I want us to build a palletizing robot: the arm, the stand it works from and a clamp for cartons. It's for packers who run three shifts and have little floor left. It has to carry 180 kg, gripper included, out to 3.15 m from its swing axis, and at least 100 kg of that must be cartons. They come in rows 400 mm wide and about 1 m long, some of them soft, and they must stay level all the way. It also lays a 1 kg slip sheet between layers. Pallets stand all round it with their decks 700 mm above the floor, stacks go up to 2 m, and the farthest row sits 2.4 m from the swing axis. Half a turn with full load should take no more than 3 s.

The conveyor for empty pallets runs through the stand, so keep a way 1,100 mm wide and 750 mm high free. We get 2.1 by 1.3 m of floor, and the lot may weigh 2,600 kg. The arm must be IP67; the gripper needn't be. Supply is 400 V three-phase, with about 3.2 kW drawn. If power or air fails, nothing may drop, and we must be able to free a trapped person with the drives off. Some customers bring their own grippers, so the tool flange is ISO 9409-1-200-6-M12.

Plan on 600 a year. It's a mid-priced machine: cost matters, but not ahead of lasting. We're machine builders with our own foundry and machine shop. We can't grind gear teeth, and we can't heat-treat aluminium castings.

## Design

**1. Reaching 3.15 m and still getting down to the pallet**

The arms are 1,280 and 1,350 mm long. They stop 20° short of straight, where they span 2,590 mm. With 300 mm from swing axis to shoulder and 260 mm from wrist to tool axis, that gives 3,150 mm.

The pedestal is 1,600 mm high, so the shoulder is at 2,414 mm. With the jaws at pallet-deck level, the tool axis still reaches 2.75 m. A 2,000 mm pedestal loses: the wrist would have to drop 1,280 mm below the shoulder, and the arms manage 1,350 − 112 = 1,238 mm.

**2. A stand with a conveyor through it**

Four upright legs of 140 × 6 mm box section carry sloping members and beams of the same section, and on these a 30 mm top plate. Its four seats are milled after welding, because welding pulls the plate. A 545 mm hole gives access to the robot's underside.

**3. Level cartons without a tilt motor**

Two levelling links and a three-pivot elbow link tie the wrist to the frame, so it stays level in every position. A motor at the wrist would have to hold 180 × 9.81 × 0.26 = 459 N m from the load's offset alone, and would add weight at the far end.

**4. Both heavy drives at the shoulder**

The left drive turns the lower arm. The right one turns a 500 mm crank, and a rod passes its motion to the upper arm's tail. Putting that drive at the elbow would add about 97 kg there, or 97 × 9.81 × 1.28 = 1,220 N m on the lower arm. A thin bearing joins crank and lower arm, so both reducers share the radial loads.

**5. A spring takes half the lean**

Three nested springs pull the elbow back with about 12.5 kN at full lean. At a lever of 325 mm that is 4,060 N m. I estimate that about 3,500 N m is left for the motor; without the spring it would be some 7,500 N m, against 4,700 N m lasting.

**6. What each axis needs and has**

- **Swing:** I estimate 3,100 kg m² at full reach. Half a turn in 3 s takes 1.4 rad/s², or 4,340 N m; the drive peaks at 7,800 and lasts at 3,100.
- **Lower arm:** about 3,500 N m, against 4,700 lasting and 11,900 peak.
- **Upper arm:** load and a 56 kg wrist take 236 × 9.81 × 1.35 = 3,125 N m. The remaining 1,575 N m covers the arm's own weight: its walls ahead of the elbow, some 67 kg, take about 67 × 9.81 × 0.68 = 447 N m.
- **Tool:** about 20 kg m² reaches 300°/s in 20 × 5.24 / 400 = 0.26 s.

The shoulder motors run at 130/6 × 200 = 4,333 rpm for 130°/s, under their 4,500.

**7. Swing gears with unground teeth**

The motor stands beside the hollow swing axis and drives a 20:116 gear pair ahead of the 35:1 reducer. The teeth are hobbed last, with 0.2 mm of backlash. At 174 mm radius and divided by 35, that is 0.1 mm at full reach, so grinding isn't missed.

**8. Iron for the long arms, aluminium at their ends**

Base, frame, arms, crank and rod are ductile iron. The lower arm is a box 270 mm wide with 13 mm walls. Welded arms would need fitting and stress relief 600 times a year; patterns pay at that number. Elbow link and tilt housing are A356, used as cast. An iron elbow link would weigh about 39 kg more and cost the lower arm 490 N m.

**9. Joints set by length, not by feel**

Elbow, link and wrist turn on pairs of taper bearings. Each pair has a spacer ground to give 0.03 mm of preload, and the nut is then pulled tight on a solid stack. The rod and link ends have sealed spherical roller bearings, which forgive small misalignment.

**10. Holding soft cartons**

Two jaws 1,200 mm long close from 506 to 381 mm. Two cylinders pull 3,360 N at 6 bar, so at rest 110 kg needs a friction of only 1,079 / (2 × 3,360) = 0.16. A regulator brings the force down to 280 N.

Suction would need about 35 cups of 40 mm at half a bar with twofold safety, and would pull on the carton flaps. Four such cups on swing arms do lift the slip sheet.

**11. Cables through a turning waist**

The harness rises through an 86 mm tube in the swing axis. A 1,580 mm length lies coiled in the base and winds like a clock spring, so it hardly twists. It goes on inside both arms. A conduit with slack for the tool's ±300° leads to the gripper.

**12. When power or air fails**

Spring brakes hold 55 × 200 = 11,000 N m at each shoulder axis, enough even without the balancer. Check valves trap the clamp's air. That would hold a caught hand too, so two sunk buttons on the valve terminal vent it. Four guarded buttons release one brake each from a separate 24 V supply. Its 7 A h battery in the cabinet gives the full 4 A for about an hour, so the brakes can be released in a power cut.

**Making**

- Sand casting and milling: base, frame, arms, crank, rod, drive flanges, elbow link, tilt housing, motor covers, link eyes. Seats that share a shaft are finished in line. Heavy places need risers or chills.
- Turning: journals, pins, washers, spacers.
- Sawing and welding: pedestal, links, balancer.
- Laser, bending, milling and extrusion: covers and gripper.
- Bought: motors, reducers, bearings, seals, cylinders, rails, valves, sensors.

**Assembly and service**

1. Weld the pedestal, mill its seats, press in two guide pins and anchor it.
2. Join frame, swing reducer and base; bolt them on; fit guide tube and swing motor.
3. Lower in the lower arm with crank and rod; fit both shoulder drives from outside.
4. Hang the upper arm on its journals, pull the tie rod tight, and pin the drive rod to the arm's tail.
5. Fit wrist, elbow link and levelling links, then the balancer. Two jacking screws hold its springs, now and at every later removal.
6. Fit boards, harness and covers, then the gripper.

The shoulder motors come off outward, on four screws each, once the arm is propped, since their brakes hold it.

**Check against the brief**

- 180 kg at 3.15 m: reach met; lower-arm torque to be tested; the stand's stress and its anchors' pull still to be worked out.
- 100 kg of cartons: the grip is met at rest with 110 kg; the gripper is to be weighed with its sheet fingers and vent, for which its estimated 70 kg leaves 180 − 70 − 100 = 10 kg; the grip in a fast swing is to be tested.
- Rows 400 mm wide, 1 m long: met. Soft ones: not shown; at 280 N, 100 kg needs a friction of 981 / 560 = 1.75, and the jaws follow only 400 − 381 = 19 mm. The buyer must say what force they bear.
- Level load: met by the linkage; link centres are bored within 0.1 mm.
- Slip sheet: met; the cups lift about 250 N at half a bar.
- Pallets at 700 mm, 2 m stacks, 2.4 m out: met. Over a full stack the wrist is 1,121 mm above the shoulder and 1,840 mm ahead, a span of 2,155 of 2,590 mm.
- All round: met, ±180°.
- Half turn in 3 s: met on peak torque; the reducer's life at that pace, above its lasting 3,100 N m, must be worked out from the cycle's mean torque and tested, and a larger one fitted if it falls short.
- Conveyor: met, 1,310 mm between foot plates and 875 mm under the rails.
- Floor: met, 1,870 × 1,140 mm. The connector box and its sockets reach 780 mm from the swing axis. Across the stand they would stick out about 210 mm past the feet, which is beyond the 1.3 m, so they lie along it, 935 − 780 = 155 mm inside the feet. The cable duct stands below them on the side rail.
- Mass: met, 2,310 of 2,600 kg estimated.
- 400 V: met by all four motors. IP67: to be tested. 3.2 kW: to be tested; the swing alone peaks at 4,340 × 2.1 = 9.1 kW, so the cycle's mean must be worked out, and the buyer asked if that counts.
- Nothing drops: brakes met; clamp leakage to be tested, and the check valves and vents must move from the terminal to the cylinders, since a torn hose would empty one; missed for the slip sheet, whose vacuum is lost with the air. Spring-closed fingers must hold its edge; their weight comes off the cartons' 110 kg.
- Freeing a person: met beside the arm, with buttons 1.7 m up and a battery behind them, if the push it takes, still to be measured, is within a person's strength; missed beneath it, since a loaded arm sinks when its brake is released and must be hoisted first. Both shoulder motors, 2.4 m up, need a self-locking hand drive that winds the arm up by a long crank from the floor. Freeing a hand from the clamp is to be tested: with air the valves' hand overrides open the jaws, without air the vents let them be pushed apart. The cartons are propped first.
- Tool flange: met, six M12 on 200 mm with a 125 mm pilot.
- Three shifts: to be tested. I estimate ±100 MPa in the lower arm, where the iron bears about ±145. Fatigue must still be worked out for the as-cast aluminium and for the balancer's springs, whose FDSiCr wire is a static grade.
- Cost: not costed.

Weak spots: the swing's stop pin absorbs an estimated 4.8 kJ of the loaded arm's 8 kJ, which leaves the rest to controller limits and brakes, and a bent pin is replaced. The stop must take all 8 kJ alone, on a stronger pin or a crush buffer to be worked out and tested. The fixed jaw's tip gives about 4.4 mm at full force; whether that is too much must be settled by trying full rows; if they slip, the 8 mm jaw must be thicker. Some short square edges remain on the castings; the drawings must have them filed before painting.

Next, since the model below lacks them: draw and test the stronger swing stop, the hand drives, the cylinders' check valves and vents, and the sheet fingers. Release waits for them.

design.py (build123d, millimetres) builds the pieces and their assembly, and ends with product, the parts list, where each made piece names the folder of its shop programs. Its other words: bodies: what moves as one, the first standing still; joins: how the copies of a body hold; joints: a tree, each at 0 in the pose drawn; stops: copies that meet at the end of a range; loops: pins that close a linkage; couples: gears, screws, belts and cables; followers: pushed along until they touch; springs: their two ends; order: each copy with the way it comes from, and how far; show: about six seconds of the product at work; stands: false if it is held, hung or bolted down; mounted: what a wall, door or bench holds; pushed: stays until it is moved on; yearly: how many are made in a year; spec: the ratings, loads, sizes and flows of such a product; drives: what moves each axis; tools: tool points with their payload; unit: two parts of one bought reducer or screw; harnesses: wires and cables with their ends, holds and runs, cut to length; tolerances: datums, sizes and fits that matter, by piece. Part 1 of 6:

FILE: design.py
"""Four-axis palletizing robot, 180 kg and 3.15 m reach, on a portal pedestal, with a carton clamp."""
import math
from bisect import bisect
from collections import defaultdict, namedtuple

from build123d import *


# ---- Axes, links and the pose
PEDESTAL_H, BASE_TURN = 1600, 0
SHOULDER_X, SHOULDER_Z = 300, 814.5
LOWER_L, UPPER_L, CRANK_L = 1280, 1350, 500
TOOL_X, TOOL_Z = 260, -247
ANCHOR, HORN, SPRING_PIN = (-445, 170), (385, 295), (30, 325)  # x, z of the link pins from their pivots
LOWER_LINK_Y, UPPER_LINK_Y, BALANCER_Y = -358, -175, 270
SWING, LEAN, DIP, TWIST = 50, 28, 21, -80  # axes 1 to 4
GRIPPER_TURN = 120  # of the gripper from the tool axis's zero
SWING_RANGE, LEAN_RANGE, DIP_RANGE, TWIST_RANGE = (-180, 180), (-42, 85), (-20, 120), (-300, 300)
FOLD = 70  # the controller keeps the two arms within this angle of square to each other; dampers meet 2 degrees beyond it

# ---- Shop sizes
DRAFT, STOCK, LEAD, CLAMP_HOLE = 1.5, 3, 1, 6.6
PRESS, SEAT, SLIP, WIDE_SLIP = 0.05, 0.03, 0.04, 0.2  # tight on a pressed shaft and at a bearing seat; off a shaft that slides in, and off a large spigot
BOND, CLOSE_SLIP, GRIND = 0.1, 0.02, 0.15  # play at a seat that is filled with retaining compound, and at one that locates; stock a side for grinding
EDGE, PAINTED_EDGE = 0.5, 1  # chamfers on the cut edges that a hand meets
CAST_EDGE = STOCK + PAINTED_EDGE  # cast round a pad, so that a chamfer is left when it has been faced
GAUGE_D = 8  # an axis is at its zero when the gauge enters the reamed holes of both its links
CORD, CORD_SEAT, CORD_ROOM, PLUG_RING = 3, 2.4, 4, (16, 20, 1.5)  # O-rings are squeezed 20 % in grooves this deep and wide; DIN 7603 ring
PITCH = {3: 0.5, 4: 0.7, 5: 0.8, 6: 1, 8: 1.25, 10: 1.5, 12: 1.75, 16: 2, 20: 2.5, 24: 3}
CLEAR = {3: 3.4, 4: 4.5, 5: 5.5, 6: 6.6, 8: 9, 10: 11, 12: 13.5, 16: 17.5, 20: 22, 24: 28}

# ---- Pedestal
TUBE, TUBE_WALL, TUBE_R = 140, 6, 12
PORTAL_W, PORTAL_D, PORTAL_TOP_W = 1730, 1000, 1020
TOP_PLATE_T, FOOT_T, FOOT_W, ANCHOR_PITCH, ANCHOR_HOLE = 30, 20, 280, 210, 24
RAIL_Z, BEARER_X = 945, 345
SEAT_D, SEAT_SKIM, SERVICE_HOLE, GUIDE_PIN_D = 200, 2, 545, 20  # seats of the robot's feet, and the way to its bottom plate
DUCT_W, DUCT_D, DUCT_WALL, DUCT_X = 150, 60, 3, -895  # outside the side rail, under the sockets
PORTAL_TOP = PEDESTAL_H + SEAT_SKIM - TOP_PLATE_T
SLOPE_RUN = (PORTAL_W - PORTAL_TOP_W) / 2
MITRE = 22.5
MITRE_LOSS = TUBE / 2 * math.tan(math.radians(MITRE))
LEG_L = PORTAL_TOP - SLOPE_RUN - FOOT_T - MITRE_LOSS
SLOPE_L, BEAM_L = SLOPE_RUN * math.sqrt(2) - 2 * MITRE_LOSS, PORTAL_TOP_W - 2 * MITRE_LOSS
CROSS_RAIL_L, SIDE_RAIL_L = PORTAL_W - 2 * TUBE, PORTAL_D - 2 * TUBE
DUCT_L = PORTAL_TOP - RAIL_Z - TUBE / 2

# ---- Base
FOOT_CIRCLE, FOOT_ANGLES, FOOT_SEAT_Z, FOOT_BORE = 800, (37.5, 52.5), 50, 52
BASE_FRONT, BASE_REAR, BASE_HALF, BASE_UNDER, BASE_EDGE_Z = 391, -745, 380, 12, 100
BASE_PARTING, BASE_ROUND = BASE_UNDER + 3, 2  # the mould parts above the round on the underside's edge
NECK_D, NECK_TOP, NECK_UNDER = 360, 215, 165
BASE_SKIRT, BASE_WALL, WELL_R, WELL_WALL, TUNNEL_HALF = 15, 20, 234, 32, 100  # the skirt is no thicker than the deck that feeds it
BOX_FRONT, BOX_HALF, BOX_TOP, BOX_WALL = -420, 410, 210, 14
BOX_X, BOX_FLOOR, BOX_CEILING = -580, 32, 190  # floor and roof take blind threads
TRANSIT_D, TRANSIT_L, TRANSIT_BORE, TRANSIT_Z = 75, 40, 35, 88  # seals the harness in the wall of the box
HATCH, REAR_WINDOW, REAR_Z, COVER_LAP = (200, 560), (560, 110), 105, 28
SHEET_T, GASKET_T, GASKET_GAP, SPACER_D = 4, 6, 4, 12  # spacers stop the covers with the foam squeezed by a third
GLIDE_T = 2  # the harness's coil slides on this sheet in the well
STOP_PIN_Y, STOP_PIN_D, STOP_PIN_TOP, STOP_PAD_Z, STOP_BOSS = 365, 40, 355, 135, (78, 312, 410)  # boss: half length, inner and outer side
STOP_PIVOT_Z, STOP_TILT, STOP_AXLE = 50, 16, (16, 90)  # the pin tips over in its pocket, which lets the frame's lug turn 182 degrees each way
LIFTING_EYE, LIFTING_EYE_D, LIFTING_EAR_R, LIFTING_EAR_Y = (-392, 160), 24, 36, (350, 376)  # x and z of the eye at each front corner of the box
ZERO_POST_R, ZERO_POST_ANGLE, ZERO_BOSS_Z, ZERO_POST_H = 285, 105, 180, 55

# ---- Axis 1 and frame
SWING_CASE_D, SWING_CASE_Z, SWING_SEAT_D, SWING_SEAT_H = 450, 228, 370, 40
SWING_CASE_CIRCLE, SWING_HUB_CIRCLE, SWING_PILOT = 400, 250, 160
MODULE, PINION_TEETH, GEAR_TEETH, GEAR_Z, GEAR_W, BACKLASH = 3, 20, 116, 345, 36, 0.1
GEAR_PILOT, GEAR_CIRCLE, MOTOR_1_ANGLE = 120, 150, 108
GEAR_CENTRES = MODULE * (PINION_TEETH + GEAR_TEETH) / 2
GUIDE_D, GUIDE_BORE, GUIDE_L, GUIDE_FLANGE, GUIDE_CIRCLE, GUIDE_SEAL_D = 100, 86, 258, 138, 124, 120
RING_AF, RING_Z, RING_FLATS, RING_FLUTE_R, RING_LUG_W, RING_LUG_R = 600, 290, 24, 7, 64, 388
DECK_UNDER, DECK_TOP, DECK_REAR, DECK_FRONT, DECK_HALF, FLOOR_Z = 390, 435, -285, 420, 290, 438
CHEEK_R, CHEEK_IN, CHEEK_OUT, CHEEK_FACE = 270, 190, 300, 282
CHEEK_WALL, CHEEK_ROOM, CHEEK_HUB_R = 20, (206, 270), 222
DAMPER_R, DAMPER_Y, DAMPER_D, DAMPER_H, STOP_LUG_ANGLES, STOP_LUG_Y = 250, 164, 40, 30, (128, 141), (140, 225)
FOLD_DAMPER_D, FOLD_DAMPER_H, FOLD_PAD_X = 60, 50, -48  # on the lower arm's back
GAUGE_ANGLE, GAUGE_DIP, TOOL_GAUGE_ANGLE = 24, 40, 30  # the upper arm is set at this dip, the other axes at zero

# ---- Shoulder drives
FLANGE_D, FLANGE_Y, FLANGE_T, FLANGE_H, FLANGE_BOSS, FLANGE_CIRCLE, FLANGE_SCREWS = 446, 302, 20, 36, 250, 410, 20
FLANGE_SPIGOT, PLUG_R, PLUG_Z, PLUG_THREAD = 380, 164, 30, 16
REDUCER_D, OUTPUT_Y, OUTPUT_D, OUTPUT_PILOT, OUTPUT_CIRCLE, OUTPUT_SCREWS, OUTPUT_SEAT_Y = 370, 160, 330, 150, 230, 12, 125
Motor = namedtuple("Motor", "side length spigot circle screw shaft shaft_l shoulder flange journal")
MAIN_MOTOR, WRIST_MOTOR = Motor(170, 240, 130, 190, 10, 28, 89, 40, 16, 35), Motor(115, 135, 80, 130, 8, 16, 48, 22, 11, 20)
COVER_H, KEYS = 50, {28: (8, 7, 32, 4), 16: (5, 5, 20, 3)}  # DIN 6885 keys by shaft: width, height, length, depth in the shaft
SWING_RATIO, SHOULDER_RATIO, WRIST_RATIO = 35, 200, 81

# ---- Lower arm: z, back edge, back ridge, front edge, front ridge, half width
LOWER_ROWS = [(0, -22, -48, 188, 222, 135), (150, -20, -45, 190, 225, 135), (330, -12, -36, 180, 215, 135), (560, -12, -37, 160, 198, 135),
              (820, -15, -40, 138, 172, 135), (1000, -30, -52, 116, 152, 137), (1130, -66, -86, 98, 128, 150), (1280, -70, -84, 70, 86, 152)]
LOWER_ROOM = [(-20, -9, -35, 175, 209, 122), (150, -7, -32, 177, 212, 122), (330, 1, -23, 167, 202, 122), (560, 1, -24, 147, 185, 122),
              (820, -2, -27, 125, 158, 122), (1000, -17, -39, 98, 118, 122), (1100, -42, -62, 66, 80, 116), (1170, -48, -66, 46, 56, 98)]
LOWER_WALL, ROOT_R, ROOT_RING_R, ROOT_RING_Y, ROOT_DISC_Y = 13, 215, 205, (-103, -65), 110
ROOT_BLENDS = 20, 50  # radii with which the arm's back and front run into the ring and into the disc
FORK_R, FORK_IN, FORK_OUT, FORK_FLOOR = 94, 105, 160, 1150
HAND_HOLE, HAND_HOLE_Z = (150, 120), 930  # in the back, beside the upper cable clamp
CRANK_BEARING, CRANK_BEARING_Y = (300, 340, 20), -100  # bore, outside, width

# ---- Crank, drive rod and upper arm: x, underside, top, half width
CRANK_R, CRANK_IN, EAR_R, EAR_IN, EAR_OUT = 195, -110, 62, 48, 100
ROD_DEPTH, ROD_HALF, ROD_FACE, ROD_PLAY = 60, 40, 38, 0.4  # the faced eyes run between side washers, which let the rod roll half a degree
UPPER_ROWS = [(-420, 50, 118, 60), (-330, 58, 176, 68), (-200, 60, 250, 72), (-60, 62, 312, 72), (75, 66, 334, 72), (300, 82, 315, 72), (570, 62, 275, 71),
              (790, 37, 238, 68), (1000, 8, 190, 64), (1150, -16, 154, 61), (1250, -36, 122, 58), (1345, -50, 52, 52)]
UPPER_WALL, UPPER_HUB_R, UPPER_HUB_HALF, NOSE_R, NOSE_HALF = 10, 80, 100, 65, 62
UPPER_SLOTS = [((20, 230), (168, 226), 40), ((450, 190), (632, 168), 33)]  # centres and radius
CABLE_WAY_X, CABLE_WAY_HALF, CABLE_WAY_R = (-110, 250), 46, 40  # between the hub's two walls, with round corners
SLOT_RIM, SLOT_RIM_HALF = 12, 75  # a bead stiffens the edge of each slot
UPPER_PADS = [((352, 219), (348, 177)), ((1143, 89), (1139, 47))]

# ---- Pivots
Taper = namedtuple("Taper", "bore outer width cone_w cup_w roller count angle lean apex reach")
ELBOW_BEARING = Taper(60, 110, 29.75, 28, 24, 11.8, 19, 14.931, 13.126, -167.352, 187.151)  # 32212
PIVOT_BEARING = Taper(50, 90, 21.75, 20, 17, 9.4, 20, 15.996, 14.12, -127.99, 143.474)  # 30210
EYE_BEARING, CIRCLIP_GROOVE = (35, 72, 28), (75, 2.65)  # sealed spherical roller bearing; DIN 472 groove
KM6, KM10, KM17 = (30, 1.5, 45, 7), (50, 1.5, 70, 11), (85, 2, 110, 16)  # DIN 981 nuts: thread, pitch, outside, width
JOURNAL_D, ELBOW_CUP_Y, SEAL_D, WRIST_CUP_Y, LINK_CUP_Y = 90, 58, 70, 29, (-220, -262)
CUP_SHOULDER = 80  # bored through between the cups of a pair, so that the second seat is set by it
CUP_CORE = CUP_SHOULDER - 2 * STOCK
INNER_SEAL = SEAL_D, 100, 10  # runs on the elbow's spacer and closes a bearing toward the cable way; the bearings are packed with grease for life
EYE_D, EYE_HALF, EYE_NECK, EYE_STANDOFF, LINK_TUBE = 110, 20, 120, 22, (35, 5)
PIN_D, PIN_DEPTH, PIN_FLANGE_D, COLLAR_D, WASHER_D = 40, 40, 58, 46, 100
CAP_D, CAP_H, CAP_SEAT, CAP_SPIGOT, CAP_PRESS = 116, 13, 100, 5, 0.08
LINK_HUB_Y, LINK_PLATE_Y, LINK_BOSS_AT = (-322, -186), (-295, -235), (-52, 42)

# ---- Balancer, measured down from its upper eye
CAN_D, CAN_WALL, CAN_TOP, CAN_L, LID_T, END_T = 200, 5, 74, 666, 12, 15
PISTON_ROD, PISTON_ROD_L, PISTON_T, SPRING_PILOT = (90, 8), 758, 13, 8
HONE = 0.05  # taken off each side of the cold-drawn tubes of can and rod
Spring = namedtuple("Spring", "outer wire active_coils free_length")
OUTER_SPRING, INNER_SPRING, CORE_SPRING = Spring(184, 16, 13.5, 910), Spring(148, 13, 16.5, 880), Spring(118, 10, 19.5, 840)  # preloaded to 5.8 kN, they pull 12.5 kN at full lean
SPRING_WIRE = "EN 10270-2 FDSiCr, 1550 MPa"
EAR_H, EAR_FOOT, PLUG_T, SPIGOT_L, BUSH, WIPER = CAN_TOP - LID_T, 60, 10, 4, (90, 95, 40), (90, 100, 7)
CAN_EAR_FOOT, HOIST_EYE = 160, 68

# ---- Wrist
WRIST_EAR_IN, WRIST_EAR_OUT, WRIST_RECESS, HORN_Y = 68, 112, 14, (-145, -95)
WRIST_EAR_BLEND = 14  # between the ears and the web that joins them
SHAFT_HEAD_D, SHAFT_HEAD_T, SHAFT_HEAD_CIRCLE = 98, 8, 84  # the shaft's head is screwed to the right ear, which locates the housing; the left ear floats on the sleeve
WRIST_RING_R, WRIST_RING_Z, WRIST_MOTOR_Z, RING_RECESS = 122, -205, -140, (5, 78, -178)  # recess: depth, start ahead of the tool axis, top
WRIST_GEAR_D, WRIST_GEAR_FLANGE, WRIST_GEAR_CIRCLE, WRIST_OUTPUT, WRIST_OUTPUT_CIRCLE = 130, 170, 152, 116, 84
DISC_D, DISC_H, DISC_FLOOR = 250, 34, 31
TOOL_CIRCLE, TOOL_PILOT, TOOL_PIN = 200, 125, 12  # ISO 9409-1-200-6-M12

# ---- Gripper, measured from the tool disc's face
COLUMN_TUBE, COLUMN_FLANGE_D, COLUMN_FLANGE_T = (150, 10), 238, 14  # MIG fillets of 8 join tube and flanges
HEAVY_WASHER = 13, 30, 6  # DIN 7349, under every head and nut on the column's aluminium
GRIP_TOP, GRIP_DECK, DECK_FLOOR, STIFFENER, STIFFENER_END = -173, (760, 740, 20), 2.5, (12, 40), 315
GRIP_UNDER = GRIP_TOP - GRIP_DECK[2]
JAW_L, JAW_T, JAW_BOTTOM, FIXED_JAW_X, MOVING_JAW_X, FACING_T, JAW_TRAVEL = 1200, 8, -588, -300, 205, 2, (-120, 5)
JAW_BAR, BAR_EDGE, BAR_WALL, BAR_ROOF = (36, 80), 6, 3, (22, 16)  # a hollow wedge, which cannot rack; its screws go into a solid strip under its top
BAR_SCREW_X, BAR_SCREW_Y = 12, (-330, -230, -170, -30, 30, 170, 230, 330)
JAW_SCREWS, JAW_SCREW_PITCH, JAW_SCREW_DROP = 23, 50, 10
RAIL_L, RAIL_X, RAIL_Y, RAIL_PITCH, RAIL_H, CARRIAGE_H, CARRIAGE_X, CARRIAGE_HOLES = 360, 150, 200, 60, 22, 36, (140, 280), (45, 57)  # size 25
SLIDE_X, SLIDE_HALF, SLIDE_T = (100, 357), 345, 12
SLIDE_UNDER = GRIP_UNDER - CARRIAGE_H - SLIDE_T
CYLINDER_X, CYLINDER_Y, CYLINDER_Z, CYLINDER_HOLES = 180, 310, -120, 56.5  # ISO 15552, 63 x 125
CYLINDER_BRACKET, DRIVE_LUG, DRIVE_LUG_X, LUG_KNEE, LUG_HEEL, ROD_WASHER = (90, 125, 15), (25, 180, 20), 340, 16, (50, 24), (17, 30, 3)
HANGER_T, HANGER_SCREW_Y, SWING_PIVOT, SWING_STOWED, SWING_ARM = 6, (-105, 165), (250, -300), 9, (215, 44, 6)
ARM_STANDOFF, ARM_TAB, ACTUATOR_SCREWS = 9, 52, 44
VALVE_BRACKET, VALVE_Y, VALVE_AT, VALVE_SIZE = (220, 235, 70, 5), -362, (5, -20), (210, 130, 50)
SENSOR_X, SENSOR_Z, REGULATOR_Y = -226, (-290, -235), 0
CLAMP_REGULATOR_AT, CLAMP_REGULATOR_W = (25, 54), 40  # behind the valve bracket
CONDUIT_D, MAST_T, CONDUIT_BRACKET_T, CLAMP_SIZE, CLAMP_SCREWS = 39, 5, 8, (84, 76, 66), 68
MAST_CLAMP, TOOL_CLAMP, TOOL_CLAMP_TILT = (506, 282), (-316, 9), 20
JUNCTION_AT, JUNCTION_SIZE = (538, 60), (95, 150, 60)


# ---- Modelling helpers
def ring(diameter, count, start=0.0, at=(0, 0)):
    """Points on a pitch circle."""
    turns = [math.radians(start + 360 * k / count) for k in range(count)]
    return [(at[0] + diameter / 2 * math.cos(a), at[1] + diameter / 2 * math.sin(a)) for a in turns]


def grid(xs, ys):
    return [(x, y) for x in xs for y in ys]


def both(size):
    return -size, size


def clock(radius, angle, at=(0, 0)):
    """x and z at an angle forward of upright."""
    return at[0] + radius * math.sin(math.radians(angle)), at[1] + radius * math.cos(math.radians(angle))


def face_x(x, side, y=0, z=0):
    return Plane((x, y, z), (0, 1, 0), (side, 0, 0))


def face_y(y, side, x=0, z=0):
    return Plane((x, y, z), (1, 0, 0), (0, side, 0))


def face_z(z, side=1, x=0, y=0):
    return Plane((x, y, z), (1, 0, 0), (0, 0, side))


def belt(wheels, inset=0.0):
    """The outline of a belt laid anticlockwise round wheels (x, y, radius); a negative radius is a hollow."""
    wheels = [(Vector(x, y), r - inset) for x, y, r in wheels]
    ways = [math.atan2((b - a).Y, (b - a).X) - math.acos((ra - rb) / (b - a).length) for (a, ra), (b, rb) in zip(wheels, wheels[1:] + wheels[:1])]
    edges = []
    for k, wheel in enumerate(wheels):
        def on(angle, wheel=wheel):
            return wheel[0] + Vector(math.cos(angle), math.sin(angle)) * wheel[1]
        wrap = (ways[k] - ways[k - 1]) % math.tau - (math.tau if wheel[1] < 0 else 0)
        edges += [Edge.make_three_point_arc(on(ways[k - 1]), on(ways[k - 1] + wrap / 2), on(ways[k])), Edge.make_line(on(ways[k]), on(ways[k], wheels[(k + 1) % len(wheels)]))]
    return Wire(edges)


def corners(points):
    """The wheels that round the corners (x, y, radius) of an anticlockwise polygon."""
    wheels = []
    for before, (x, y, r), after in zip(points[-1:] + points, points, points[1:] + points[:1]):
        a, b = (Vector(p[0] - x, p[1] - y).normalized() for p in (before, after))
        centre = Vector(x, y) + (a + b).normalized() * (r / math.sin(math.radians(a.get_angle(b)) / 2))
        wheels.append((centre.X, centre.Y, r if b.cross(a).Z > 0 else -r))
    return wheels


def oblong(x0, x1, y0, y1, r):
    return corners([(x0, y0, r), (x1, y0, r), (x1, y1, r), (x0, y1, r)])


def shrunk(wheels, by):
    return [(x, y, r - by) for x, y, r in wheels]


def slab(wheels, low, high, parting=None, edges=(0, 0), along="y", draft=DRAFT):
    """An outline drawn out along y (outline in x, z) or z, drafted away from the parting, with rounded end edges."""
    def level(h):
        inset = 0 if parting is None else abs(h - parting) * math.tan(math.radians(draft))
        wire = belt(wheels, inset) if len(wheels) > 1 else Wire.make_circle(wheels[0][2] - inset, Plane(wheels[0][:2]))
        return (Plane.XZ.offset(-h) if along == "y" else Plane.XY.offset(h)) * wire
    axis = Axis.Y if along == "y" else Axis.Z
    if parting is None:
        body = Solid.extrude(Face(level(low)), axis.direction * (high - low))
    else:
        body = Solid.make_loft([level(h) for h in sorted({low, min(max(parting, low), high), high})], ruled=True)
    for end, radius in zip((0, -1), edges):
        if radius:
            body = body.fillet(radius, body.faces().sort_by(axis)[end].edges())
    return body


def bevelled(pad, way):
    """A cast pad with a chamfer round the face that looks that way."""
    return pad.chamfer(CAST_EDGE, None, pad.faces().sort_by(Axis((0, 0, 0), way))[-1].edges())


def rims(piece, z, longer_than=150):
    """The outlines and the large openings of the faces at a height, longest first."""
    faces = piece.faces().filter_by(Plane.XY).filter_by_position(Axis.Z, z - 0.01, z + 0.01)
    return sorted((wire for face in faces for wire in face.wires() if wire.length > longer_than), key=lambda wire: -round(wire.length))


def spun(profile, plane=Plane.XY):
    """A solid of revolution about the plane's normal, from points (radius, height) or (radius, height, fillet)."""
    face = Face(Wire.make_polygon([(p[0], 0, p[1]) for p in profile]))
    for r, h, radius in (p for p in profile if len(p) == 3):
        face = face.fillet_2d(radius, [face.vertices().sort_by_distance((r, 0, h))[0]])
    return plane * Solid.revolve(face, 360, Axis.Z)


def even(rows, count):
    """Rows at even steps, on curves that pass through the given ones and never overshoot them."""
    rates = [[(v - u) / (b[0] - a[0]) for u, v in zip(a, b)] for a, b in zip(rows, rows[1:])]
    slopes = [rates[0], *([2 * p * q / (p + q) if p * q > 0 else 0 for p, q in zip(a, b)] for a, b in zip(rates, rates[1:])), rates[-1]]
    out = []
    for i in range(count):
        s = rows[0][0] + (rows[-1][0] - rows[0][0]) * i / (count - 1)
        k = min(bisect([r[0] for r in rows], s), len(rows) - 1) - 1
        h = rows[k + 1][0] - rows[k][0]
        t = (s - rows[k][0]) / h
        out.append([(1 + 2 * t) * (1 - t) ** 2 * a + t * (1 - t) ** 2 * h * p + t * t * (3 - 2 * t) * b + t * t * (t - 1) * h * q for a, b, p, q in zip(rows[k], rows[k + 1], slopes[k], slopes[k + 1])])
    return out


def sector(r0, r1, a0, a1, radius, at=(0, 0)):
    """A lug between two radii and two angles forward of upright."""
    return corners([(*clock(r, a, at), radius) for r, a in ((r0, a0), (r0, a1), (r1, a1), (r1, a0))])


# Machined features. Each lies on a plane whose normal points out of the metal.
Facing = namedtuple("Facing", "plane d hole stock", defaults=(0, STOCK + 1))  # a flat ring, from a cored hole out to d
Bore = namedtuple("Bore", "plane d depth rough lead", defaults=(0, LEAD))  # rough: the hole that is there before
Groove = namedtuple("Groove", "plane d width bore")
Pocket = namedtuple("Pocket", "plane x y radius depth")  # a rectangle between two x and two y, with round corners
Flank = namedtuple("Flank", "plane length depth stock", defaults=(STOCK + 1,))  # a flat that the side of the mill cuts: along the plane's x, with the stock on its +y
Holes = namedtuple("Holes", "plane points d depth kind head", defaults=("clear", None))  # clear, ream, tap, tap through or fine tap through; head: counterbore d, height above the plane


def pitch_of(holes):
    return 1.5 if "fine" in holes.kind else PITCH[holes.d]


def ream_stock(d):
    return 0.2 if d <= 13 else 0.5


def drilled_depth(holes):
    """How deep the drill's full diameter goes."""
    return holes.depth + (3 * PITCH[holes.d] if "tap" in holes.kind else 2 if holes.kind == "ream" else 0)


def cuts(features):
    """The solids that machined features take away."""
    solids = []
    for f in features:
        r = getattr(f, "d", 0) / 2
        if isinstance(f, Pocket):
            solids.append(f.plane * slab(oblong(*f.x, *f.y, f.radius), -f.depth, 0, along="z"))
        elif isinstance(f, Flank):
            solids.append(f.plane * Pos(-f.length / 2, 0, -f.depth) * Solid.make_box(f.length, f.stock, f.depth))
        elif isinstance(f, Facing):
            solids.append(Solid.make_cylinder(r, f.stock, f.plane))
        elif isinstance(f, Bore):
            mouth = [(r, -f.lead), (r + f.lead, 0)] if f.lead else [(r, 0)]
            solids.append(spun([(0, 0), (0, -f.depth), (r, -f.depth), *mouth], f.plane))
        elif isinstance(f, Groove):
            solids.append(Solid.make_cylinder(r, f.width, f.plane))
        else:
            core, deep = r - (PITCH[f.d] if f.kind == "tap" else ream_stock(f.d)) / 2, drilled_depth(f)
            bottom = [(core, -f.depth) if f.kind == "tap" else (r, -deep), (core, -deep), (0, -deep - 0.6 * core)] if f.kind in ("tap", "ream") else [(0, -f.depth)]
            top = [(0, f.head[1]), (f.head[0] / 2, f.head[1]), (f.head[0] / 2, 0)] if f.head else [(0, 0)]
            hole = spun([*top, (r, 0), (r, -f.depth), *bottom])
            solids += [f.plane * Pos(*p) * hole for p in f.points]
    return solids


CENTRE = [(0, 0)]
UP, DOWN = (Align.CENTER, Align.CENTER, Align.MIN), (Align.CENTER, Align.CENTER, Align.MAX)


def gauge_hole(hub, way, radius, depth):
    """A reamed hole for the zero gauge, which points at an axis."""
    return Holes(Plane(Vector(hub) + Vector(way) * radius, z_dir=way), CENTRE, GAUGE_D, depth, "ream")


def shoulder_gauge_hole(y, angle, at=(0, 0)):
    x, z = clock(1, angle)
    return gauge_hole((at[0], y, at[1]), (x, 0, z), CHEEK_R, 16)


def steps(start, *lands, lead=LEAD):
    """The outline of a stepped shaft from lands (diameter, end), with a lead-in on each outside corner."""
    points, sizes = [], [0, *(d for d, _ in lands), 0]
    for k, (d, end) in enumerate(lands):
        first, last = (min(lead, (d - other) / 4) for other in (sizes[k], sizes[k + 2]))
        points += [(d / 2 - first, start), (d / 2, start + first)] if first > 0.2 else [(d / 2, start)]
        points += [(d / 2, end - last), (d / 2 - last, end)] if last > 0.2 else [(d / 2, end)]
        start = end
    return points


def bored(d, start, end, lead=LEAD):
    """The outline of a plain bore with a lead-in at both ends."""
    return [(d / 2 + lead, start), (d / 2, start + lead), (d / 2, end - lead), (d / 2 + lead, end)]


def half_section(outside, inside=None):
    """The sketch that is revolved to a turned piece; both outlines run upward."""
    inside = inside or [(0, outside[0][1]), (0, outside[-1][1])]
    return Face(Wire.make_polygon([(r, 0, z) for r, z in [*outside, *reversed(inside)]]))


def bent_section(points, thickness, radius):
    """The edge of a bent sheet whose middle runs through the points."""
    with BuildSketch() as section:
        with BuildLine():
            FilletPolyline(*points, radius=radius + thickness / 2)
        trace(line_width=thickness)
    return section.sketch


def gear_outline(teeth):
    """Involute teeth of 20 degrees, the first one on +x."""
    pitch = MODULE * teeth / 2
    base, tip, root = pitch * math.cos(math.radians(20)), pitch + MODULE, pitch - 1.25 * MODULE

    def unrolled(r):
        a = math.acos(min(base / r, 1))
        return math.tan(a) - a

    def at(r, tooth, side):
        a = math.tau * tooth / teeth + side * ((math.pi * MODULE / 2 - BACKLASH) / (2 * pitch) + unrolled(pitch) - unrolled(r))
        return Vector(r * math.cos(a), r * math.sin(a))
    low, edges = max(base, root), []
    for k in range(teeth):
        for side in (-1, 1):
            edges.append(Edge.make_three_point_arc(at(low, k, side), at((low + tip) / 2, k, side), at(tip, k, side)))
            if low > root:
                edges.append(Edge.make_line(at(root, k, side), at(low, k, side)))
        edges += [Edge.make_three_point_arc(at(tip, k, -1), at(tip, k, 0), at(tip, k, 1)), Edge.make_three_point_arc(at(root, k, 1), at(root, k + 0.5, 0), at(root, k + 1, -1))]
    return Face(Wire(edges))


# ---- Pedestal
def box_tube(length, start=0.0, end=0.0, size=(TUBE, TUBE), wall=TUBE_WALL, radius=TUBE_R):
    """Box section along z; each end is mitred by its angle."""
    with BuildPart() as tube:
        with BuildSketch(Plane.XY.offset(-TUBE)):
            RectangleRounded(*size, radius)
            RectangleRounded(size[0] - 2 * wall, size[1] - 2 * wall, radius - wall, mode=Mode.SUBTRACT)
        extrude(amount=length + 2 * TUBE)
        split(bisect_by=Plane.XY.rotated((0, -start, 0)), keep=Keep.TOP)
        split(bisect_by=Plane.XY.offset(length).rotated((0, -end, 0)), keep=Keep.BOTTOM)
    return tube.part


def make_portal_leg():
    return box_tube(LEG_L, 0, MITRE)


def make_portal_slope():
    return box_tube(SLOPE_L, -MITRE, MITRE)


def make_portal_beam():
    return box_tube(BEAM_L, -MITRE, MITRE)


def make_cross_rail():
    return box_tube(CROSS_RAIL_L)


def make_side_rail():
    return box_tube(SIDE_RAIL_L)


def make_cable_duct():
    return box_tube(DUCT_L, size=(DUCT_W, DUCT_D), wall=DUCT_WALL, radius=2 * DUCT_WALL)


FOOT_BOLTS = [p for a in FOOT_ANGLES for p in ring(FOOT_CIRCLE, 4, a)]
FEET = list(zip(FOOT_BOLTS[:4], FOOT_BOLTS[4:]))
FOOT_MIDDLES, GUIDE_PINS = ring(FOOT_CIRCLE - 7, 4, 45), ring(FOOT_CIRCLE, 2, 45)
SEAT_Z = TOP_PLATE_T - SEAT_SKIM
TOP_PLATE_SEATS = [Facing(face_z(SEAT_Z, 1, *p), SEAT_D, 0, SEAT_SKIM + 0.5) for p in FOOT_MIDDLES]
TOP_PLATE_HOLES = [Holes(face_z(SEAT_Z), FOOT_BOLTS, 24, SEAT_Z, "tap through"), Holes(face_z(SEAT_Z), ring(FOOT_CIRCLE, 2, 45 + BASE_TURN), GUIDE_PIN_D, SEAT_Z, "ream")]
TOP_PLATE_CLAMPING = [Holes(face_z(TOP_PLATE_T), grid(both(460), (-300, 0, 300)), CLAMP_HOLE, TOP_PLATE_T)]  # holes for the shop's clamps


def top_plate_blank():
    with BuildPart() as blank:
        with BuildSketch():
            RectangleRounded(PORTAL_TOP_W - 20, PORTAL_D - 40, 15)
            Circle(SERVICE_HOLE / 2, mode=Mode.SUBTRACT)
        extrude(amount=TOP_PLATE_T)
    return blank.part


def make_top_plate():
    with BuildPart() as plate:
        add(top_plate_blank())
        chamfer(plate.edges().filter_by(Plane.XY), PAINTED_EDGE)
        for features in (TOP_PLATE_CLAMPING + TOP_PLATE_SEATS, TOP_PLATE_HOLES):
            add(cuts(features), mode=Mode.SUBTRACT)
    return plate.part


def make_foot_plate():
    with BuildPart() as plate:
        with BuildSketch():
            RectangleRounded(FOOT_W, FOOT_W, 15)
            Circle(15, mode=Mode.SUBTRACT)  # vents the leg
            with GridLocations(ANCHOR_PITCH, ANCHOR_PITCH, 2, 2):
                Circle(ANCHOR_HOLE / 2, mode=Mode.SUBTRACT)
        extrude(amount=FOOT_T)
    return plate.part


# ---- Base
def base_outline():
    side = [(BOX_FRONT - 60, -BASE_HALF, 30), (215, -BASE_HALF, 200), (362, -262, 130)]
    return corners([*side, (BASE_FRONT + 9, 0, 800), *((x, -y, r) for x, y, r in reversed(side))])


def foot_bay(a, b, r=32):
    """The open recess round a foot's two bolts."""
    dx, dy = 200 * (a[0] > 0), math.copysign(200, a[1])
    return [(*b, r), (*a, r), (a[0] + dx, a[1] + dy, r), (b[0] + dx, b[1] + dy, r)]


def lifting_ear(side):
    (x, z), r, y = LIFTING_EYE, LIFTING_EAR_R, sorted(side * v for v in LIFTING_EAR_Y)
    outline = [(x, z, r), (BOX_FRONT - 30, z + r - 5, 5), (BOX_FRONT - 30, BASE_EDGE_Z - 10, 5), (x + r - 1, BASE_EDGE_Z - 10, 5)]
    ear = (slab(outline, *both(BOX_HALF)) & slab(oblong(BOX_FRONT - 50, x + 2 * r, *y, 5), 60, BOX_TOP, 60, along="z")).solid()
    return ear.fillet(BASE_ROUND, [edge for face in ear.faces().sort_by(SortBy.AREA)[-2:] for edge in face.edges()])


def base_skin():
    with BuildPart() as skin:
        add(slab(base_outline(), BASE_UNDER, BASE_EDGE_Z, BASE_PARTING, (BASE_ROUND, 14), "z"))
        add(spun([(0, 60), (352, 60), (350, 98), (212, 142, 14), (206, 176, 10), (184, 180, 6), (NECK_D / 2, NECK_TOP - PAINTED_EDGE), (NECK_D / 2 - CAST_EDGE, NECK_TOP + STOCK), (0, NECK_TOP + STOCK)]))
        add(slab(oblong(BASE_REAR + 6, BOX_FRONT, -BOX_HALF, BOX_HALF, 40), BASE_UNDER, BOX_TOP - 2, BASE_PARTING, (BASE_ROUND, 14), "z"))
        add(bevelled(slab(oblong(*HATCH_LAND.x, *HATCH_LAND.y, 18), BOX_TOP - 4, BOX_TOP + STOCK, BASE_UNDER, along="z"), (0, 0, 1)))
        add(slab(oblong(BOX_FRONT - 40, -120, -125, 125, 36), 60, 160, 60, (0, 26), "z", 4))  # hump over the cable tunnel
        add(slab(oblong(*both(STOP_BOSS[0]), *STOP_BOSS[1:], 22), BASE_UNDER, STOP_PAD_Z, BASE_PARTING, (BASE_ROUND, 4), "z"))
        add(bevelled(slab([(*ZERO_POST_AT, 34)], 90, ZERO_BOSS_Z + STOCK, 90, along="z", draft=4), (0, 0, 1)))
        add(slab(oblong(190, 372, -50, 50, 14), 60, 122, 60, (0, 6), "z", 4))  # pad of the zero mark
        add(slab(oblong(180, 280, -44, 44, 14), 60, 148, 60, (0, 6), "z", 4))
        for side in (-1, 1):
            add(lifting_ear(side))
        for a, b in FEET:
            add(bevelled(slab([(*a, 42), (*b, 42)], -STOCK, FOOT_SEAT_Z + STOCK, BASE_PARTING, (0, 0), "z"), (0, 0, -1)))
            add(slab(foot_bay(a, b), FOOT_SEAT_Z + STOCK, BASE_EDGE_Z + 1, BASE_EDGE_Z + 1, (3, 0), "z"), mode=Mode.SUBTRACT)
        add(base_pockets(), mode=Mode.SUBTRACT)
        add(stop_pocket(), mode=Mode.SUBTRACT)
    return skin.part


def stop_pocket():
    """The stop pin lies against either of its sloping ends"""
    def level(z, long):
        wide = STOP_PIN_D / 2 + 0.5 + abs(z - BASE_PARTING) * math.tan(math.radians(DRAFT))
        return Plane.XY.offset(z) * belt(oblong(-long, long, STOP_PIN_Y - wide, STOP_PIN_Y + wide, 5))
    tilt, knee = math.radians(STOP_TILT), STOP_PIVOT_Z + 36
    low, high = (STOP_PIN_D / 2 / math.cos(tilt) + (z - STOP_PIVOT_Z) * math.tan(tilt) for z in (knee, STOP_PAD_Z))
    return Solid.make_loft([level(BASE_UNDER, low - 1.9), level(BASE_PARTING, low - 2), level(knee, low), level(STOP_PAD_Z, high)], ruled=True)


def base_pockets():
    """The hollow underside, between the well's wall, the tunnel and the ribs to the four feet"""
    low, top = -30, 130
    with BuildPart() as pockets:
        add(slab(shrunk(base_outline(), BASE_SKIRT), low, top, along="z"))
        add(spun([(WELL_R + WELL_WALL, low), (600, low), (600, 84), (348, 84), (WELL_R + WELL_WALL, 108, 10)]), mode=Mode.INTERSECT)
        add(slab(oblong(BASE_REAR, BOX_FRONT + 4, *both(BOX_HALF + 20), 10), low, top, along="z"), mode=Mode.SUBTRACT)
        add(slab(oblong(BASE_REAR, 0, *both(TUNNEL_HALF + BASE_WALL), 10), low, top, along="z"), mode=Mode.SUBTRACT)
        add(slab(oblong(-48, 48, STOP_PIN_Y - 52, BASE_HALF + 20, 14), low, top, along="z"), mode=Mode.SUBTRACT)
        for (a, b), end in zip(FEET, ring(FOOT_CIRCLE, 4, 45)):
            add(slab(foot_bay(a, b, 46), low, top, along="z"), mode=Mode.SUBTRACT)
            add(slab([(0, 0, 16), (*end, 16)], low, top, along="z"), mode=Mode.SUBTRACT)
    return pockets.part


def base_rear_pad():
    return bevelled(Solid.make_box(14 + STOCK, REAR_PAD_W, REAR_PAD_TOP - BASE_UNDER, Plane((BASE_REAR - STOCK, -REAR_PAD_W / 2, BASE_UNDER))), (-1, 0, 0))


def base_core():
    """The rooms under the neck, in the tunnel and in the connector box"""
    with BuildPart() as core:
        add(spun([(0, -40), (WELL_R - 2, -40), (WELL_R, BASE_UNDER), (WELL_R - 2, 112, 20), (160, 128, 14), (156, NECK_UNDER - STOCK, 6), (92, NECK_UNDER - STOCK), (78, 182, 6), (52, 184), (52, NECK_TOP + STOCK), (50, 260), (0, 260)]))
        add(slab(oblong(BOX_FRONT + 6, -90, BOX_FLOOR - 6, 138, 12), *both(TUNNEL_HALF), edges=(10, 10)))
        add(Solid.make_cylinder(TRANSIT_D / 2, 60, face_x(BOX_FRONT - 30, 1, 0, TRANSIT_Z)))
        add(slab(oblong(BASE_REAR + 6 + BOX_WALL, BOX_FRONT - BOX_WALL, BOX_WALL - BOX_HALF, BOX_HALF - BOX_WALL, 28), BOX_FLOOR, BOX_CEILING, BOX_FLOOR, (8, 8), "z"))
        add(slab(oblong(BOX_X - HATCH[0] / 2, BOX_X + HATCH[0] / 2, *both(HATCH[1] / 2), 25), 150, BOX_TOP + 40, 150, along="z"))
        with BuildSketch(face_x(BASE_REAR - STOCK, 1, 0, REAR_Z)):
            RectangleRounded(*REAR_WINDOW, 20)
        extrude(amount=40)
    return core.part


def cover_screws(size):
    """Screws round a window, no more than 150 apart."""
    def row(half):
        gaps = math.ceil(half / 75)
        return [half * (2 * k / gaps - 1) for k in range(gaps + 1)]
    a, b = (s / 2 + COVER_LAP - 11 for s in size)
    return grid(row(a), both(b)) + grid(both(a), row(b)[1:-1])


BOTTOM_SCREWS = ring(2 * WELL_R + WELL_WALL, 6, 30)
BRIDGE, BRIDGE_HOLES = (60, 40, 20, 2), 90  # width, height, depth, thickness
BASE_BRIDGE_X, FRAME_BRIDGE_X, EARTH_AT = -540, 190, (BOX_X - 60, 110)
SCREEN_X, SCREEN_PITCH, SCREEN_CLAMP_H = -660, 22, 76  # a clamp for each motor cable's bared braid
MEASURING_BOARD, BRAKE_BOARD = (130, 120), (130, 70)
MEASURING_BOARD_AT, BRAKE_BOARD_AT = (BOX_X, 215), (BOX_X, -225)
ZERO_POST_AT = ring(2 * ZERO_POST_R, 1, ZERO_POST_ANGLE)[0]
REAR_PAD_W, REAR_PAD_TOP = REAR_WINDOW[0] + 2 * COVER_LAP + 10, REAR_Z + REAR_WINDOW[1] / 2 + COVER_LAP + 2
HATCH_LAND = Pocket(face_z(BOX_TOP + STOCK + 1), [BOX_X + x for x in both(HATCH[0] / 2 + COVER_LAP + 7)], both(HATCH[1] / 2 + COVER_LAP + 7), 12, STOCK + 1)
REAR_LANDS = [Flank(Plane((BASE_REAR, 0, z), (0, side, 0), (0, 0, side)), REAR_PAD_W + 2, abs(z - REAR_Z) + 1) for z, side in ((BASE_UNDER, -1), (REAR_PAD_TOP, 1))]


def board_holes(size, at=(0, 0)):
    return [(at[0] + x, at[1] + y) for x, y in grid(both(size[0] / 2 - 6), both(size[1] / 2 - 6))]


SWING_HUB_SCREWS, SWING_CASE_SCREWS = ring(SWING_HUB_CIRCLE, 12, 15), ring(SWING_CASE_CIRCLE, 16, 15.75)
STOP_AXLE_HOLE = Holes(face_y(STOP_BOSS[2], 1, 0, STOP_PIVOT_Z), CENTRE, STOP_AXLE[0], STOP_AXLE[1] - 1, "ream")
BASE_CLAMPING = [Holes(face_z(BASE_EDGE_Z + 1), [(x, side * y) for x, y in ((130, 338), (-388, 170), (-388, 330)) for side in (-1, 1)], CLAMP_HOLE, 18)]  # holes for the shop's clamps
BASE_BELOW = [*(Facing(face_z(0, -1, *p), SEAT_D) for p in FOOT_MIDDLES), Facing(face_z(NECK_UNDER, -1), 290, 170), Holes(face_z(0, -1), [(x, -y) for x, y in GUIDE_PINS], GUIDE_PIN_D, 24, "ream")]
BASE_ABOVE = [Facing(face_z(NECK_TOP), NECK_D + 10, 104), Bore(face_z(NECK_TOP), SWING_PILOT, 10, 104), Bore(face_z(NECK_TOP - 10), GUIDE_SEAL_D, 13, 104),
              Holes(face_z(NECK_TOP), SWING_HUB_SCREWS, CLEAR[16], NECK_TOP - NECK_UNDER), Facing(face_z(ZERO_BOSS_Z, 1, *ZERO_POST_AT), 66), Holes(face_z(ZERO_BOSS_Z), [ZERO_POST_AT], GUIDE_PIN_D, 24, "ream")]
FOOT_SEATS = [Facing(face_z(FOOT_SEAT_Z, 1, *p), FOOT_BORE) for p in FOOT_BOLTS]
FOOT_HOLES = Holes(face_z(FOOT_SEAT_Z), FOOT_BOLTS, CLEAR[24], FOOT_SEAT_Z)
BOTTOM_TAPS = Holes(face_z(BASE_UNDER, -1), BOTTOM_SCREWS, 6, 15, "tap")
HATCH_TAPS = Holes(face_z(BOX_TOP, 1, BOX_X), cover_screws(HATCH), 6, 14, "tap")
REAR_TAPS = Holes(face_x(BASE_REAR, -1, 0, REAR_Z), cover_screws(REAR_WINDOW), 6, 14, "tap")
BASE_BRIDGE_TAPS = Holes(face_z(BOX_FLOOR, 1, BASE_BRIDGE_X), grid(both(BRIDGE_HOLES / 2), [0]), 6, 12, "tap")
EARTH_TAP = Holes(face_z(BOX_FLOOR), [EARTH_AT], 6, 13, "tap")
SCREEN_TAPS = Holes(face_z(BOX_FLOOR, 1, SCREEN_X), grid([0], [SCREEN_PITCH * (k - 1.5) for k in range(4)]), 6, 12, "tap")
BOARD_TAPS = Holes(face_z(BOX_FLOOR), board_holes(MEASURING_BOARD, MEASURING_BOARD_AT) + board_holes(BRAKE_BOARD, BRAKE_BOARD_AT), 4, 10, "tap")
BASE_SIDES = [*BASE_BELOW, BOTTOM_TAPS, REAR_LANDS[0]], [*BASE_ABOVE, *FOOT_SEATS, HATCH_LAND, HATCH_TAPS, REAR_LANDS[1]]
LIFTING_EYES = [Holes(face_y(side * LIFTING_EAR_Y[1], side, *LIFTING_EYE), CENTRE, LIFTING_EYE_D, LIFTING_EAR_Y[1] - LIFTING_EAR_Y[0]) for side in (-1, 1)]
BASE_JIG = [FOOT_HOLES, *LIFTING_EYES, REAR_TAPS, BASE_BRIDGE_TAPS, EARTH_TAP, SCREEN_TAPS, BOARD_TAPS, STOP_AXLE_HOLE]


def make_base():
    with BuildPart() as base:
        add(base_skin())
        add(base_rear_pad())
        add(base_core(), mode=Mode.SUBTRACT)
        for features in (BASE_CLAMPING, *BASE_SIDES, BASE_JIG):
            add(cuts(features), mode=Mode.SUBTRACT)
    return base.part


# ---- Frame
SHOULDER = (SHOULDER_X, SHOULDER_Z)
ANCHOR_AT = (SHOULDER_X + ANCHOR[0], SHOULDER_Z + ANCHOR[1])
SPRING_PIN_AT = (SHOULDER_X + SPRING_PIN[0], SHOULDER_Z + SPRING_PIN[1])
MOTOR_1_AT = ring(2 * GEAR_CENTRES, 1, MOTOR_1_ANGLE)[0]
ANCHOR_BACK, SPRING_PIN_BACK = -CHEEK_ROOM[1] - 8, CHEEK_IN + 2  # seats of the link pins' screws
CHEEK = [(SHOULDER_X - CHEEK_R + 52, DECK_UNDER - 60, 50), (DECK_FRONT - 75, DECK_UNDER - 60, 50), (*SHOULDER, CHEEK_R + 4)]
FRAME_TOP, POST_ROOTS = SPRING_PIN_AT[1] + 46, [(-90, -240, 1049), (SHOULDER_X, -240, 1096), (SHOULDER_X, 272, 1084)]  # the posts are milled off and leave low pads
ANCHOR_LUG = [(*ANCHOR_AT, 54), (SHOULDER_X - 200, SHOULDER_Z - 90, 62), (SHOULDER_X - 20, SHOULDER_Z + 150, 112), (SHOULDER_X - 300, SHOULDER_Z + 165, 82)]


def frame_skin():
    """Ring, deck and both cheeks, still solid from side to side."""
    ring_corners = [(x, y, 12) for x, y in ring(RING_AF / math.cos(math.pi / RING_FLATS), RING_FLATS, 180 / RING_FLATS)]
    with BuildPart() as skin:
        add(slab(CHEEK, -CHEEK_OUT, CHEEK_OUT, 0, (36, 36)))
        split(bisect_by=Plane.XY.offset(DECK_UNDER))
        add(slab(oblong(DECK_REAR, 200, -DECK_HALF, DECK_HALF, 30), DECK_UNDER, DECK_TOP + STOCK, None, (0, 6), "z"))
        add(slab(corners(ring_corners), RING_Z - STOCK, DECK_UNDER + 10, along="z"))
        add([slab([(x, y, RING_FLUTE_R)], RING_Z - 10, DECK_UNDER - 20, along="z") for x, y, _ in ring_corners if y > 0 or abs(x) > RING_LUG_W], mode=Mode.SUBTRACT)
        add(slab(oblong(*both(RING_LUG_W / 2 + 2), RING_Z - 1, DECK_UNDER - 2, 6), -RING_LUG_R, -DECK_HALF, -DECK_HALF, (4, 0)))  # meets the stop pin
    return skin.part

def frame_lugs():
    """The anchor of the lower link, the balancer's lug, the two stop lugs, and the posts that the frame stands on when upside down."""
    spring = [(*SPRING_PIN_AT, 46), (SHOULDER_X - 50, SHOULDER_Z + 220, 30), (SHOULDER_X + 85, SHOULDER_Z + 210, 30)]
    stop = shrunk(sector(224, 280, *STOP_LUG_ANGLES, 7, SHOULDER), 2)
    return [slab(ANCHOR_LUG, 6 - CHEEK_OUT, -CHEEK_IN - 2, -CHEEK_IN, (30, 8)), slab([(*ANCHOR_AT, 38)], LOWER_LINK_Y + EYE_STANDOFF - STOCK, -260, -260),
            slab(spring, SPRING_PIN_BACK, 222, CHEEK_IN, (6, 6)), slab([(*SPRING_PIN_AT, 36)], 210, BALANCER_Y - EYE_STANDOFF + STOCK, 210),
            slab(stop, *STOP_LUG_Y, None, (4, 2)), slab(stop, -STOP_LUG_Y[1], -STOP_LUG_Y[0], None, (2, 4)),
            *(slab(oblong(x - 12, x + 12, z - 26, FRAME_TOP, 3), y - 10, y + 10) for x, y, z in POST_ROOTS)]


def frame_gap():
    """The room between the cheeks."""
    with BuildPart() as gap:
        with BuildSketch(face_x(0, 1, 0, FLOOR_Z)):
            RectangleRounded(2 * CHEEK_IN, 800, 40, align=(Align.CENTER, Align.MIN))
        extrude(amount=700)
    return gap.part


def pin_core(plane, depth=PIN_DEPTH - 4):
    """The cast hole under a link pin's bore."""
    return spun([(0, -depth), (PIN_D / 2 - 4, -depth, 4), (PIN_D / 2 - 2, STOCK + 1), (0, STOCK + 1)], plane)


def frame_hollows():
    """Cored openings: reducer seats, cable windows, gear chamber, the rooms in the cheeks, and lifting pockets."""
    hollows = [slab([(*SHOULDER, REDUCER_D / 2 - STOCK)], -CHEEK_OUT - 1, CHEEK_OUT + 1),
               slab(oblong(SHOULDER_X - 60, SHOULDER_X + 40, 480, 550, 22), -CHEEK_OUT - 1, CHEEK_OUT + 1),
               spun([(0, 280), (SWING_SEAT_D / 2 - STOCK, 280), (SWING_SEAT_D / 2 - STOCK, 396, 10), (GUIDE_D / 2 - STOCK, 396), (GUIDE_D / 2 - STOCK, 460), (0, 460)]),
               spun([(0, 332), (44, 332, 8), (44, 400), (MAIN_MOTOR.spigot / 2 - STOCK, 415), (MAIN_MOTOR.spigot / 2 - STOCK, 460), (0, 460)], face_z(0, 1, *MOTOR_1_AT))]
    hollows.append(spun([(228, 280), (270, 280), (267, 396, 10), (231, 396, 10)]).cut(slab([(0, 0, 70), (*ring(RING_AF, 1, MOTOR_1_ANGLE)[0], 70)], 270, 400, along="z")))  # lightens the ring, clear of the oil
    hub = slab([(*SHOULDER, CHEEK_HUB_R)], *both(CHEEK_OUT))
    hollows += [slab(shrunk(ANCHOR_LUG, CHEEK_WALL), ANCHOR_BACK, -CHEEK_ROOM[0], None, (14, 8)).cut(slab([(*SHOULDER, CHEEK_R + 6)], *both(CHEEK_OUT))),
                slab([(ANCHOR_AT[0] + 105, ANCHOR_AT[1] - 25, 45)], -CHEEK_ROOM[0] - 10, -CHEEK_IN), slab([(*ANCHOR_AT, 16)], -CHEEK_ROOM[0] - 10, -CHEEK_IN)]
    for side in (-1, 1):
        room = slab(shrunk(CHEEK, CHEEK_WALL), *sorted(side * y for y in CHEEK_ROOM), None, (12, 12))
        hollows.append(room.split(Plane.XY.offset(DECK_UNDER + 38)).cut(hub))
        hollows.append(slab([(135, 515, 25), (370, 515, 25), (385, 550, 22), (*SHOULDER, -238), (110, 620, 20)], *sorted((side * (CHEEK_IN - 12), side * (CHEEK_ROOM[0] + 14)))))
        hollows.append(spun([(0, 0), (FLANGE_D / 2 - 2, 0), (FLANGE_D / 2, 20), (0, 20)], face_y(side * (CHEEK_FACE + STOCK), side, *SHOULDER)))
        hollows.append(face_x(SHOULDER_X + 228, 1, side * 244, SHOULDER_Z + 58) * slab(oblong(-30, 30, -30, 30, 16), 0, 60, None, (8, 0), "z"))
    return hollows


FRAME_CLAMPING = [Holes(face_z(DECK_TOP + STOCK), grid([-255], (*both(262), *both(215))), CLAMP_HOLE, DECK_TOP + STOCK - DECK_UNDER), Holes(face_z(FLOOR_Z), grid((330, 390), both(120)), CLAMP_HOLE, FLOOR_Z - DECK_UNDER),
                  *(Holes(face_y(side * CHEEK_OUT, side, x, 545), CENTRE, CLAMP_HOLE, CHEEK_OUT - CHEEK_ROOM[1] + 1) for side in (-1, 1) for x in (135, 200, 380))]  # holes for the shop's clamps
RING_TAPS = Holes(face_z(RING_Z, -1), SWING_CASE_SCREWS, 12, 23, "tap")
GUIDE_TAPS = Holes(face_z(DECK_TOP), ring(GUIDE_CIRCLE, 4, 45), 6, 12, "tap")
FRAME_BELOW = [Facing(face_z(RING_Z, -1), SWING_CASE_D + 10, SWING_SEAT_D - 6), Bore(face_z(RING_Z, -1), SWING_SEAT_D, SWING_SEAT_H + 2, SWING_SEAT_D - 6),
               RING_TAPS]
GUIDE_O_RING, FILL_TAP = 104, Holes(face_z(DECK_TOP, 1, -120, -60), CENTRE, PLUG_THREAD, 40, "fine tap through")
FRAME_ABOVE = [Facing(face_z(DECK_TOP), GUIDE_FLANGE + 8, GUIDE_D - 6, FLOOR_Z - DECK_TOP + 1), Bore(face_z(DECK_TOP), GUIDE_O_RING + 2 * CORD + 1, CORD_SEAT, GUIDE_D - 6, 0),
               Bore(face_z(DECK_TOP - CORD_SEAT), GUIDE_D, 39, GUIDE_D - 6), Facing(FILL_TAP.plane, 36),
               GUIDE_TAPS, Bore(face_z(DECK_TOP, 1, *MOTOR_1_AT), MAIN_MOTOR.spigot, 12, MAIN_MOTOR.spigot - 6),
               Holes(face_z(DECK_TOP, 1, *MOTOR_1_AT), ring(MAIN_MOTOR.circle, 4, 45), 10, 20, "tap")]
MOTOR_1_PAD = MAIN_MOTOR.side + 6, 9  # side and corner radius of the milled seat


def pin_seat(plane, facing, back, cored=0):
    """A faced boss with the bore of a link pin, and the hole for the screw that draws it in from the face at y = back."""
    return [Facing(plane, facing, cored), Bore(plane, PIN_D, PIN_DEPTH + 2, cored), Holes(plane, CENTRE, CLEAR[12], abs(back - plane.origin.Y) + STOCK)]


def frame_side(side):
    seat = face_y(side * CHEEK_FACE, side, *SHOULDER)
    pin = pin_seat(face_y(BALANCER_Y - EYE_STANDOFF, 1, *SPRING_PIN_AT), 80, SPRING_PIN_BACK) if side > 0 else pin_seat(face_y(LOWER_LINK_Y + EYE_STANDOFF, -1, *ANCHOR_AT), 80, ANCHOR_BACK)
    posts = [Facing(face_y(y - 11 * side, side, x, middle), 2 * (middle - end), 0, 22) for x, y, z in POST_ROOTS if side * y > 0 for middle, end in ((FRAME_TOP, z + 60), (z + 72, z))]
    return [Bore(seat.offset(CHEEK_OUT - CHEEK_FACE), FLANGE_D + 4, CHEEK_OUT - CHEEK_FACE - STOCK, FLANGE_D - 4, 0), Facing(seat, FLANGE_D + 4, REDUCER_D - 6),
            Bore(seat, REDUCER_D, CHEEK_FACE - CHEEK_IN + 2, REDUCER_D - 6), Holes(seat, ring(FLANGE_CIRCLE, FLANGE_SCREWS, 9), 12, 24, "tap"), *posts, *pin]


def damper_seat(side, k):
    """On the front (0) or the rear (1) of a stop lug."""
    (x, z), (dx, dz) = clock(DAMPER_R, STOP_LUG_ANGLES[k], SHOULDER), clock(1, STOP_LUG_ANGLES[k] + (90 if k else -90))
    return Plane((x, side * DAMPER_Y, z), (0, 1, 0), (dx, 0, dz)).offset(-2)


DAMPER_TAPS = [Holes(damper_seat(side, k), CENTRE, 8, 14, "tap") for side in (-1, 1) for k in (0, 1)]
FRAME_BRIDGE_TAPS = Holes(face_z(FLOOR_Z, 1, FRAME_BRIDGE_X), grid(both(BRIDGE_HOLES / 2), [0]), 6, 16, "tap")
FRAME_EARTH_TAP = Holes(face_z(FLOOR_Z), [(300, -75)], 6, 13, "tap")
FRAME_JIG = [*DAMPER_TAPS, FRAME_BRIDGE_TAPS, FRAME_EARTH_TAP, FILL_TAP, *(shoulder_gauge_hole(y, GAUGE_ANGLE, SHOULDER) for y in both(CHEEK_IN + 9)),
             Holes(face_z(RING_Z - STOCK, -1, *ZERO_POST_AT), CENTRE, GAUGE_D, 16, "ream"),
             *(Holes(Plane((x, y, 330), z_dir=(x, y, 0)), CENTRE, 12, 20, "tap") for x, y in ring(RING_AF, RING_FLATS, -90)[1:]),  # for further lugs, where a cell needs a shorter swing
             *(Holes(face_y(side * DECK_HALF, side, 0, 413), [(-207, 0), (-10, 0)], 20, 30, "tap") for side in (-1, 1))]


def frame_casting():
    with BuildPart() as casting:
        add(frame_skin())
        add(frame_gap(), mode=Mode.SUBTRACT)
        for lug in frame_lugs():
            add(lug)
        for hollow in frame_hollows():
            add(hollow, mode=Mode.SUBTRACT)
    return casting.part


def make_frame():
    with BuildPart() as frame:
        add(frame_casting())
        with BuildSketch(face_z(DECK_TOP, 1, *MOTOR_1_AT)):
            RectangleRounded(MOTOR_1_PAD[0], *MOTOR_1_PAD)
        extrude(amount=STOCK + 1, mode=Mode.SUBTRACT)
        for features in (FRAME_CLAMPING, FRAME_BELOW, FRAME_ABOVE, frame_side(-1), frame_side(1), FRAME_JIG):
            add(cuts(features), mode=Mode.SUBTRACT)
    return frame.part


# ---- Drive flange and motor cover
PLUGS = grid([0], both(PLUG_R))
FLANGE_RIM = FLANGE_CIRCLE - 26  # the screws' seat runs out from this diameter
FLANGE_LEVELS = 0, FLANGE_T, FLANGE_T + STOCK, FLANGE_H  # faces whose outer edges are chamfered
FLANGE_OUTSIDE = [Facing(face_z(FLANGE_H), FLANGE_BOSS + 10, MAIN_MOTOR.spigot - 6), Bore(face_z(FLANGE_H), MAIN_MOTOR.spigot, FLANGE_H - 6, MAIN_MOTOR.spigot - 6),
                  Holes(face_z(FLANGE_H), ring(MAIN_MOTOR.circle, 4, 45), 10, 18, "tap"), Holes(face_z(FLANGE_T), ring(FLANGE_CIRCLE, FLANGE_SCREWS, 9), CLEAR[12], FLANGE_T)]
PLUG_SEATS, PLUG_TAPS = [Facing(face_z(PLUG_Z, 1, *p), 36) for p in PLUGS], [Holes(face_z(PLUG_Z), PLUGS, PLUG_THREAD, PLUG_Z, "fine tap through")]


def flange_casting():
    with BuildPart() as casting:
        add(spun([(MAIN_MOTOR.spigot / 2 - STOCK - 1, 8), (130, 8, 20), (176, 3, 4), (178, -8 - STOCK), (FLANGE_SPIGOT / 2 + STOCK, -8 - STOCK), (FLANGE_SPIGOT / 2 + STOCK + 1, -STOCK), (FLANGE_D / 2, -STOCK),
                  (FLANGE_D / 2 - 1, FLANGE_T + STOCK), (FLANGE_RIM / 2 - 4, FLANGE_T + STOCK), (FLANGE_BOSS / 2 + 2, 29, 4), (FLANGE_BOSS / 2, FLANGE_H + STOCK), (MAIN_MOTOR.spigot / 2 - STOCK, FLANGE_H + STOCK)]))
        for x, y in PLUGS:
            add(slab([(x, y, 21)], 15, PLUG_Z + 2, 15, (0, 3), "z", 5))
    return casting.part
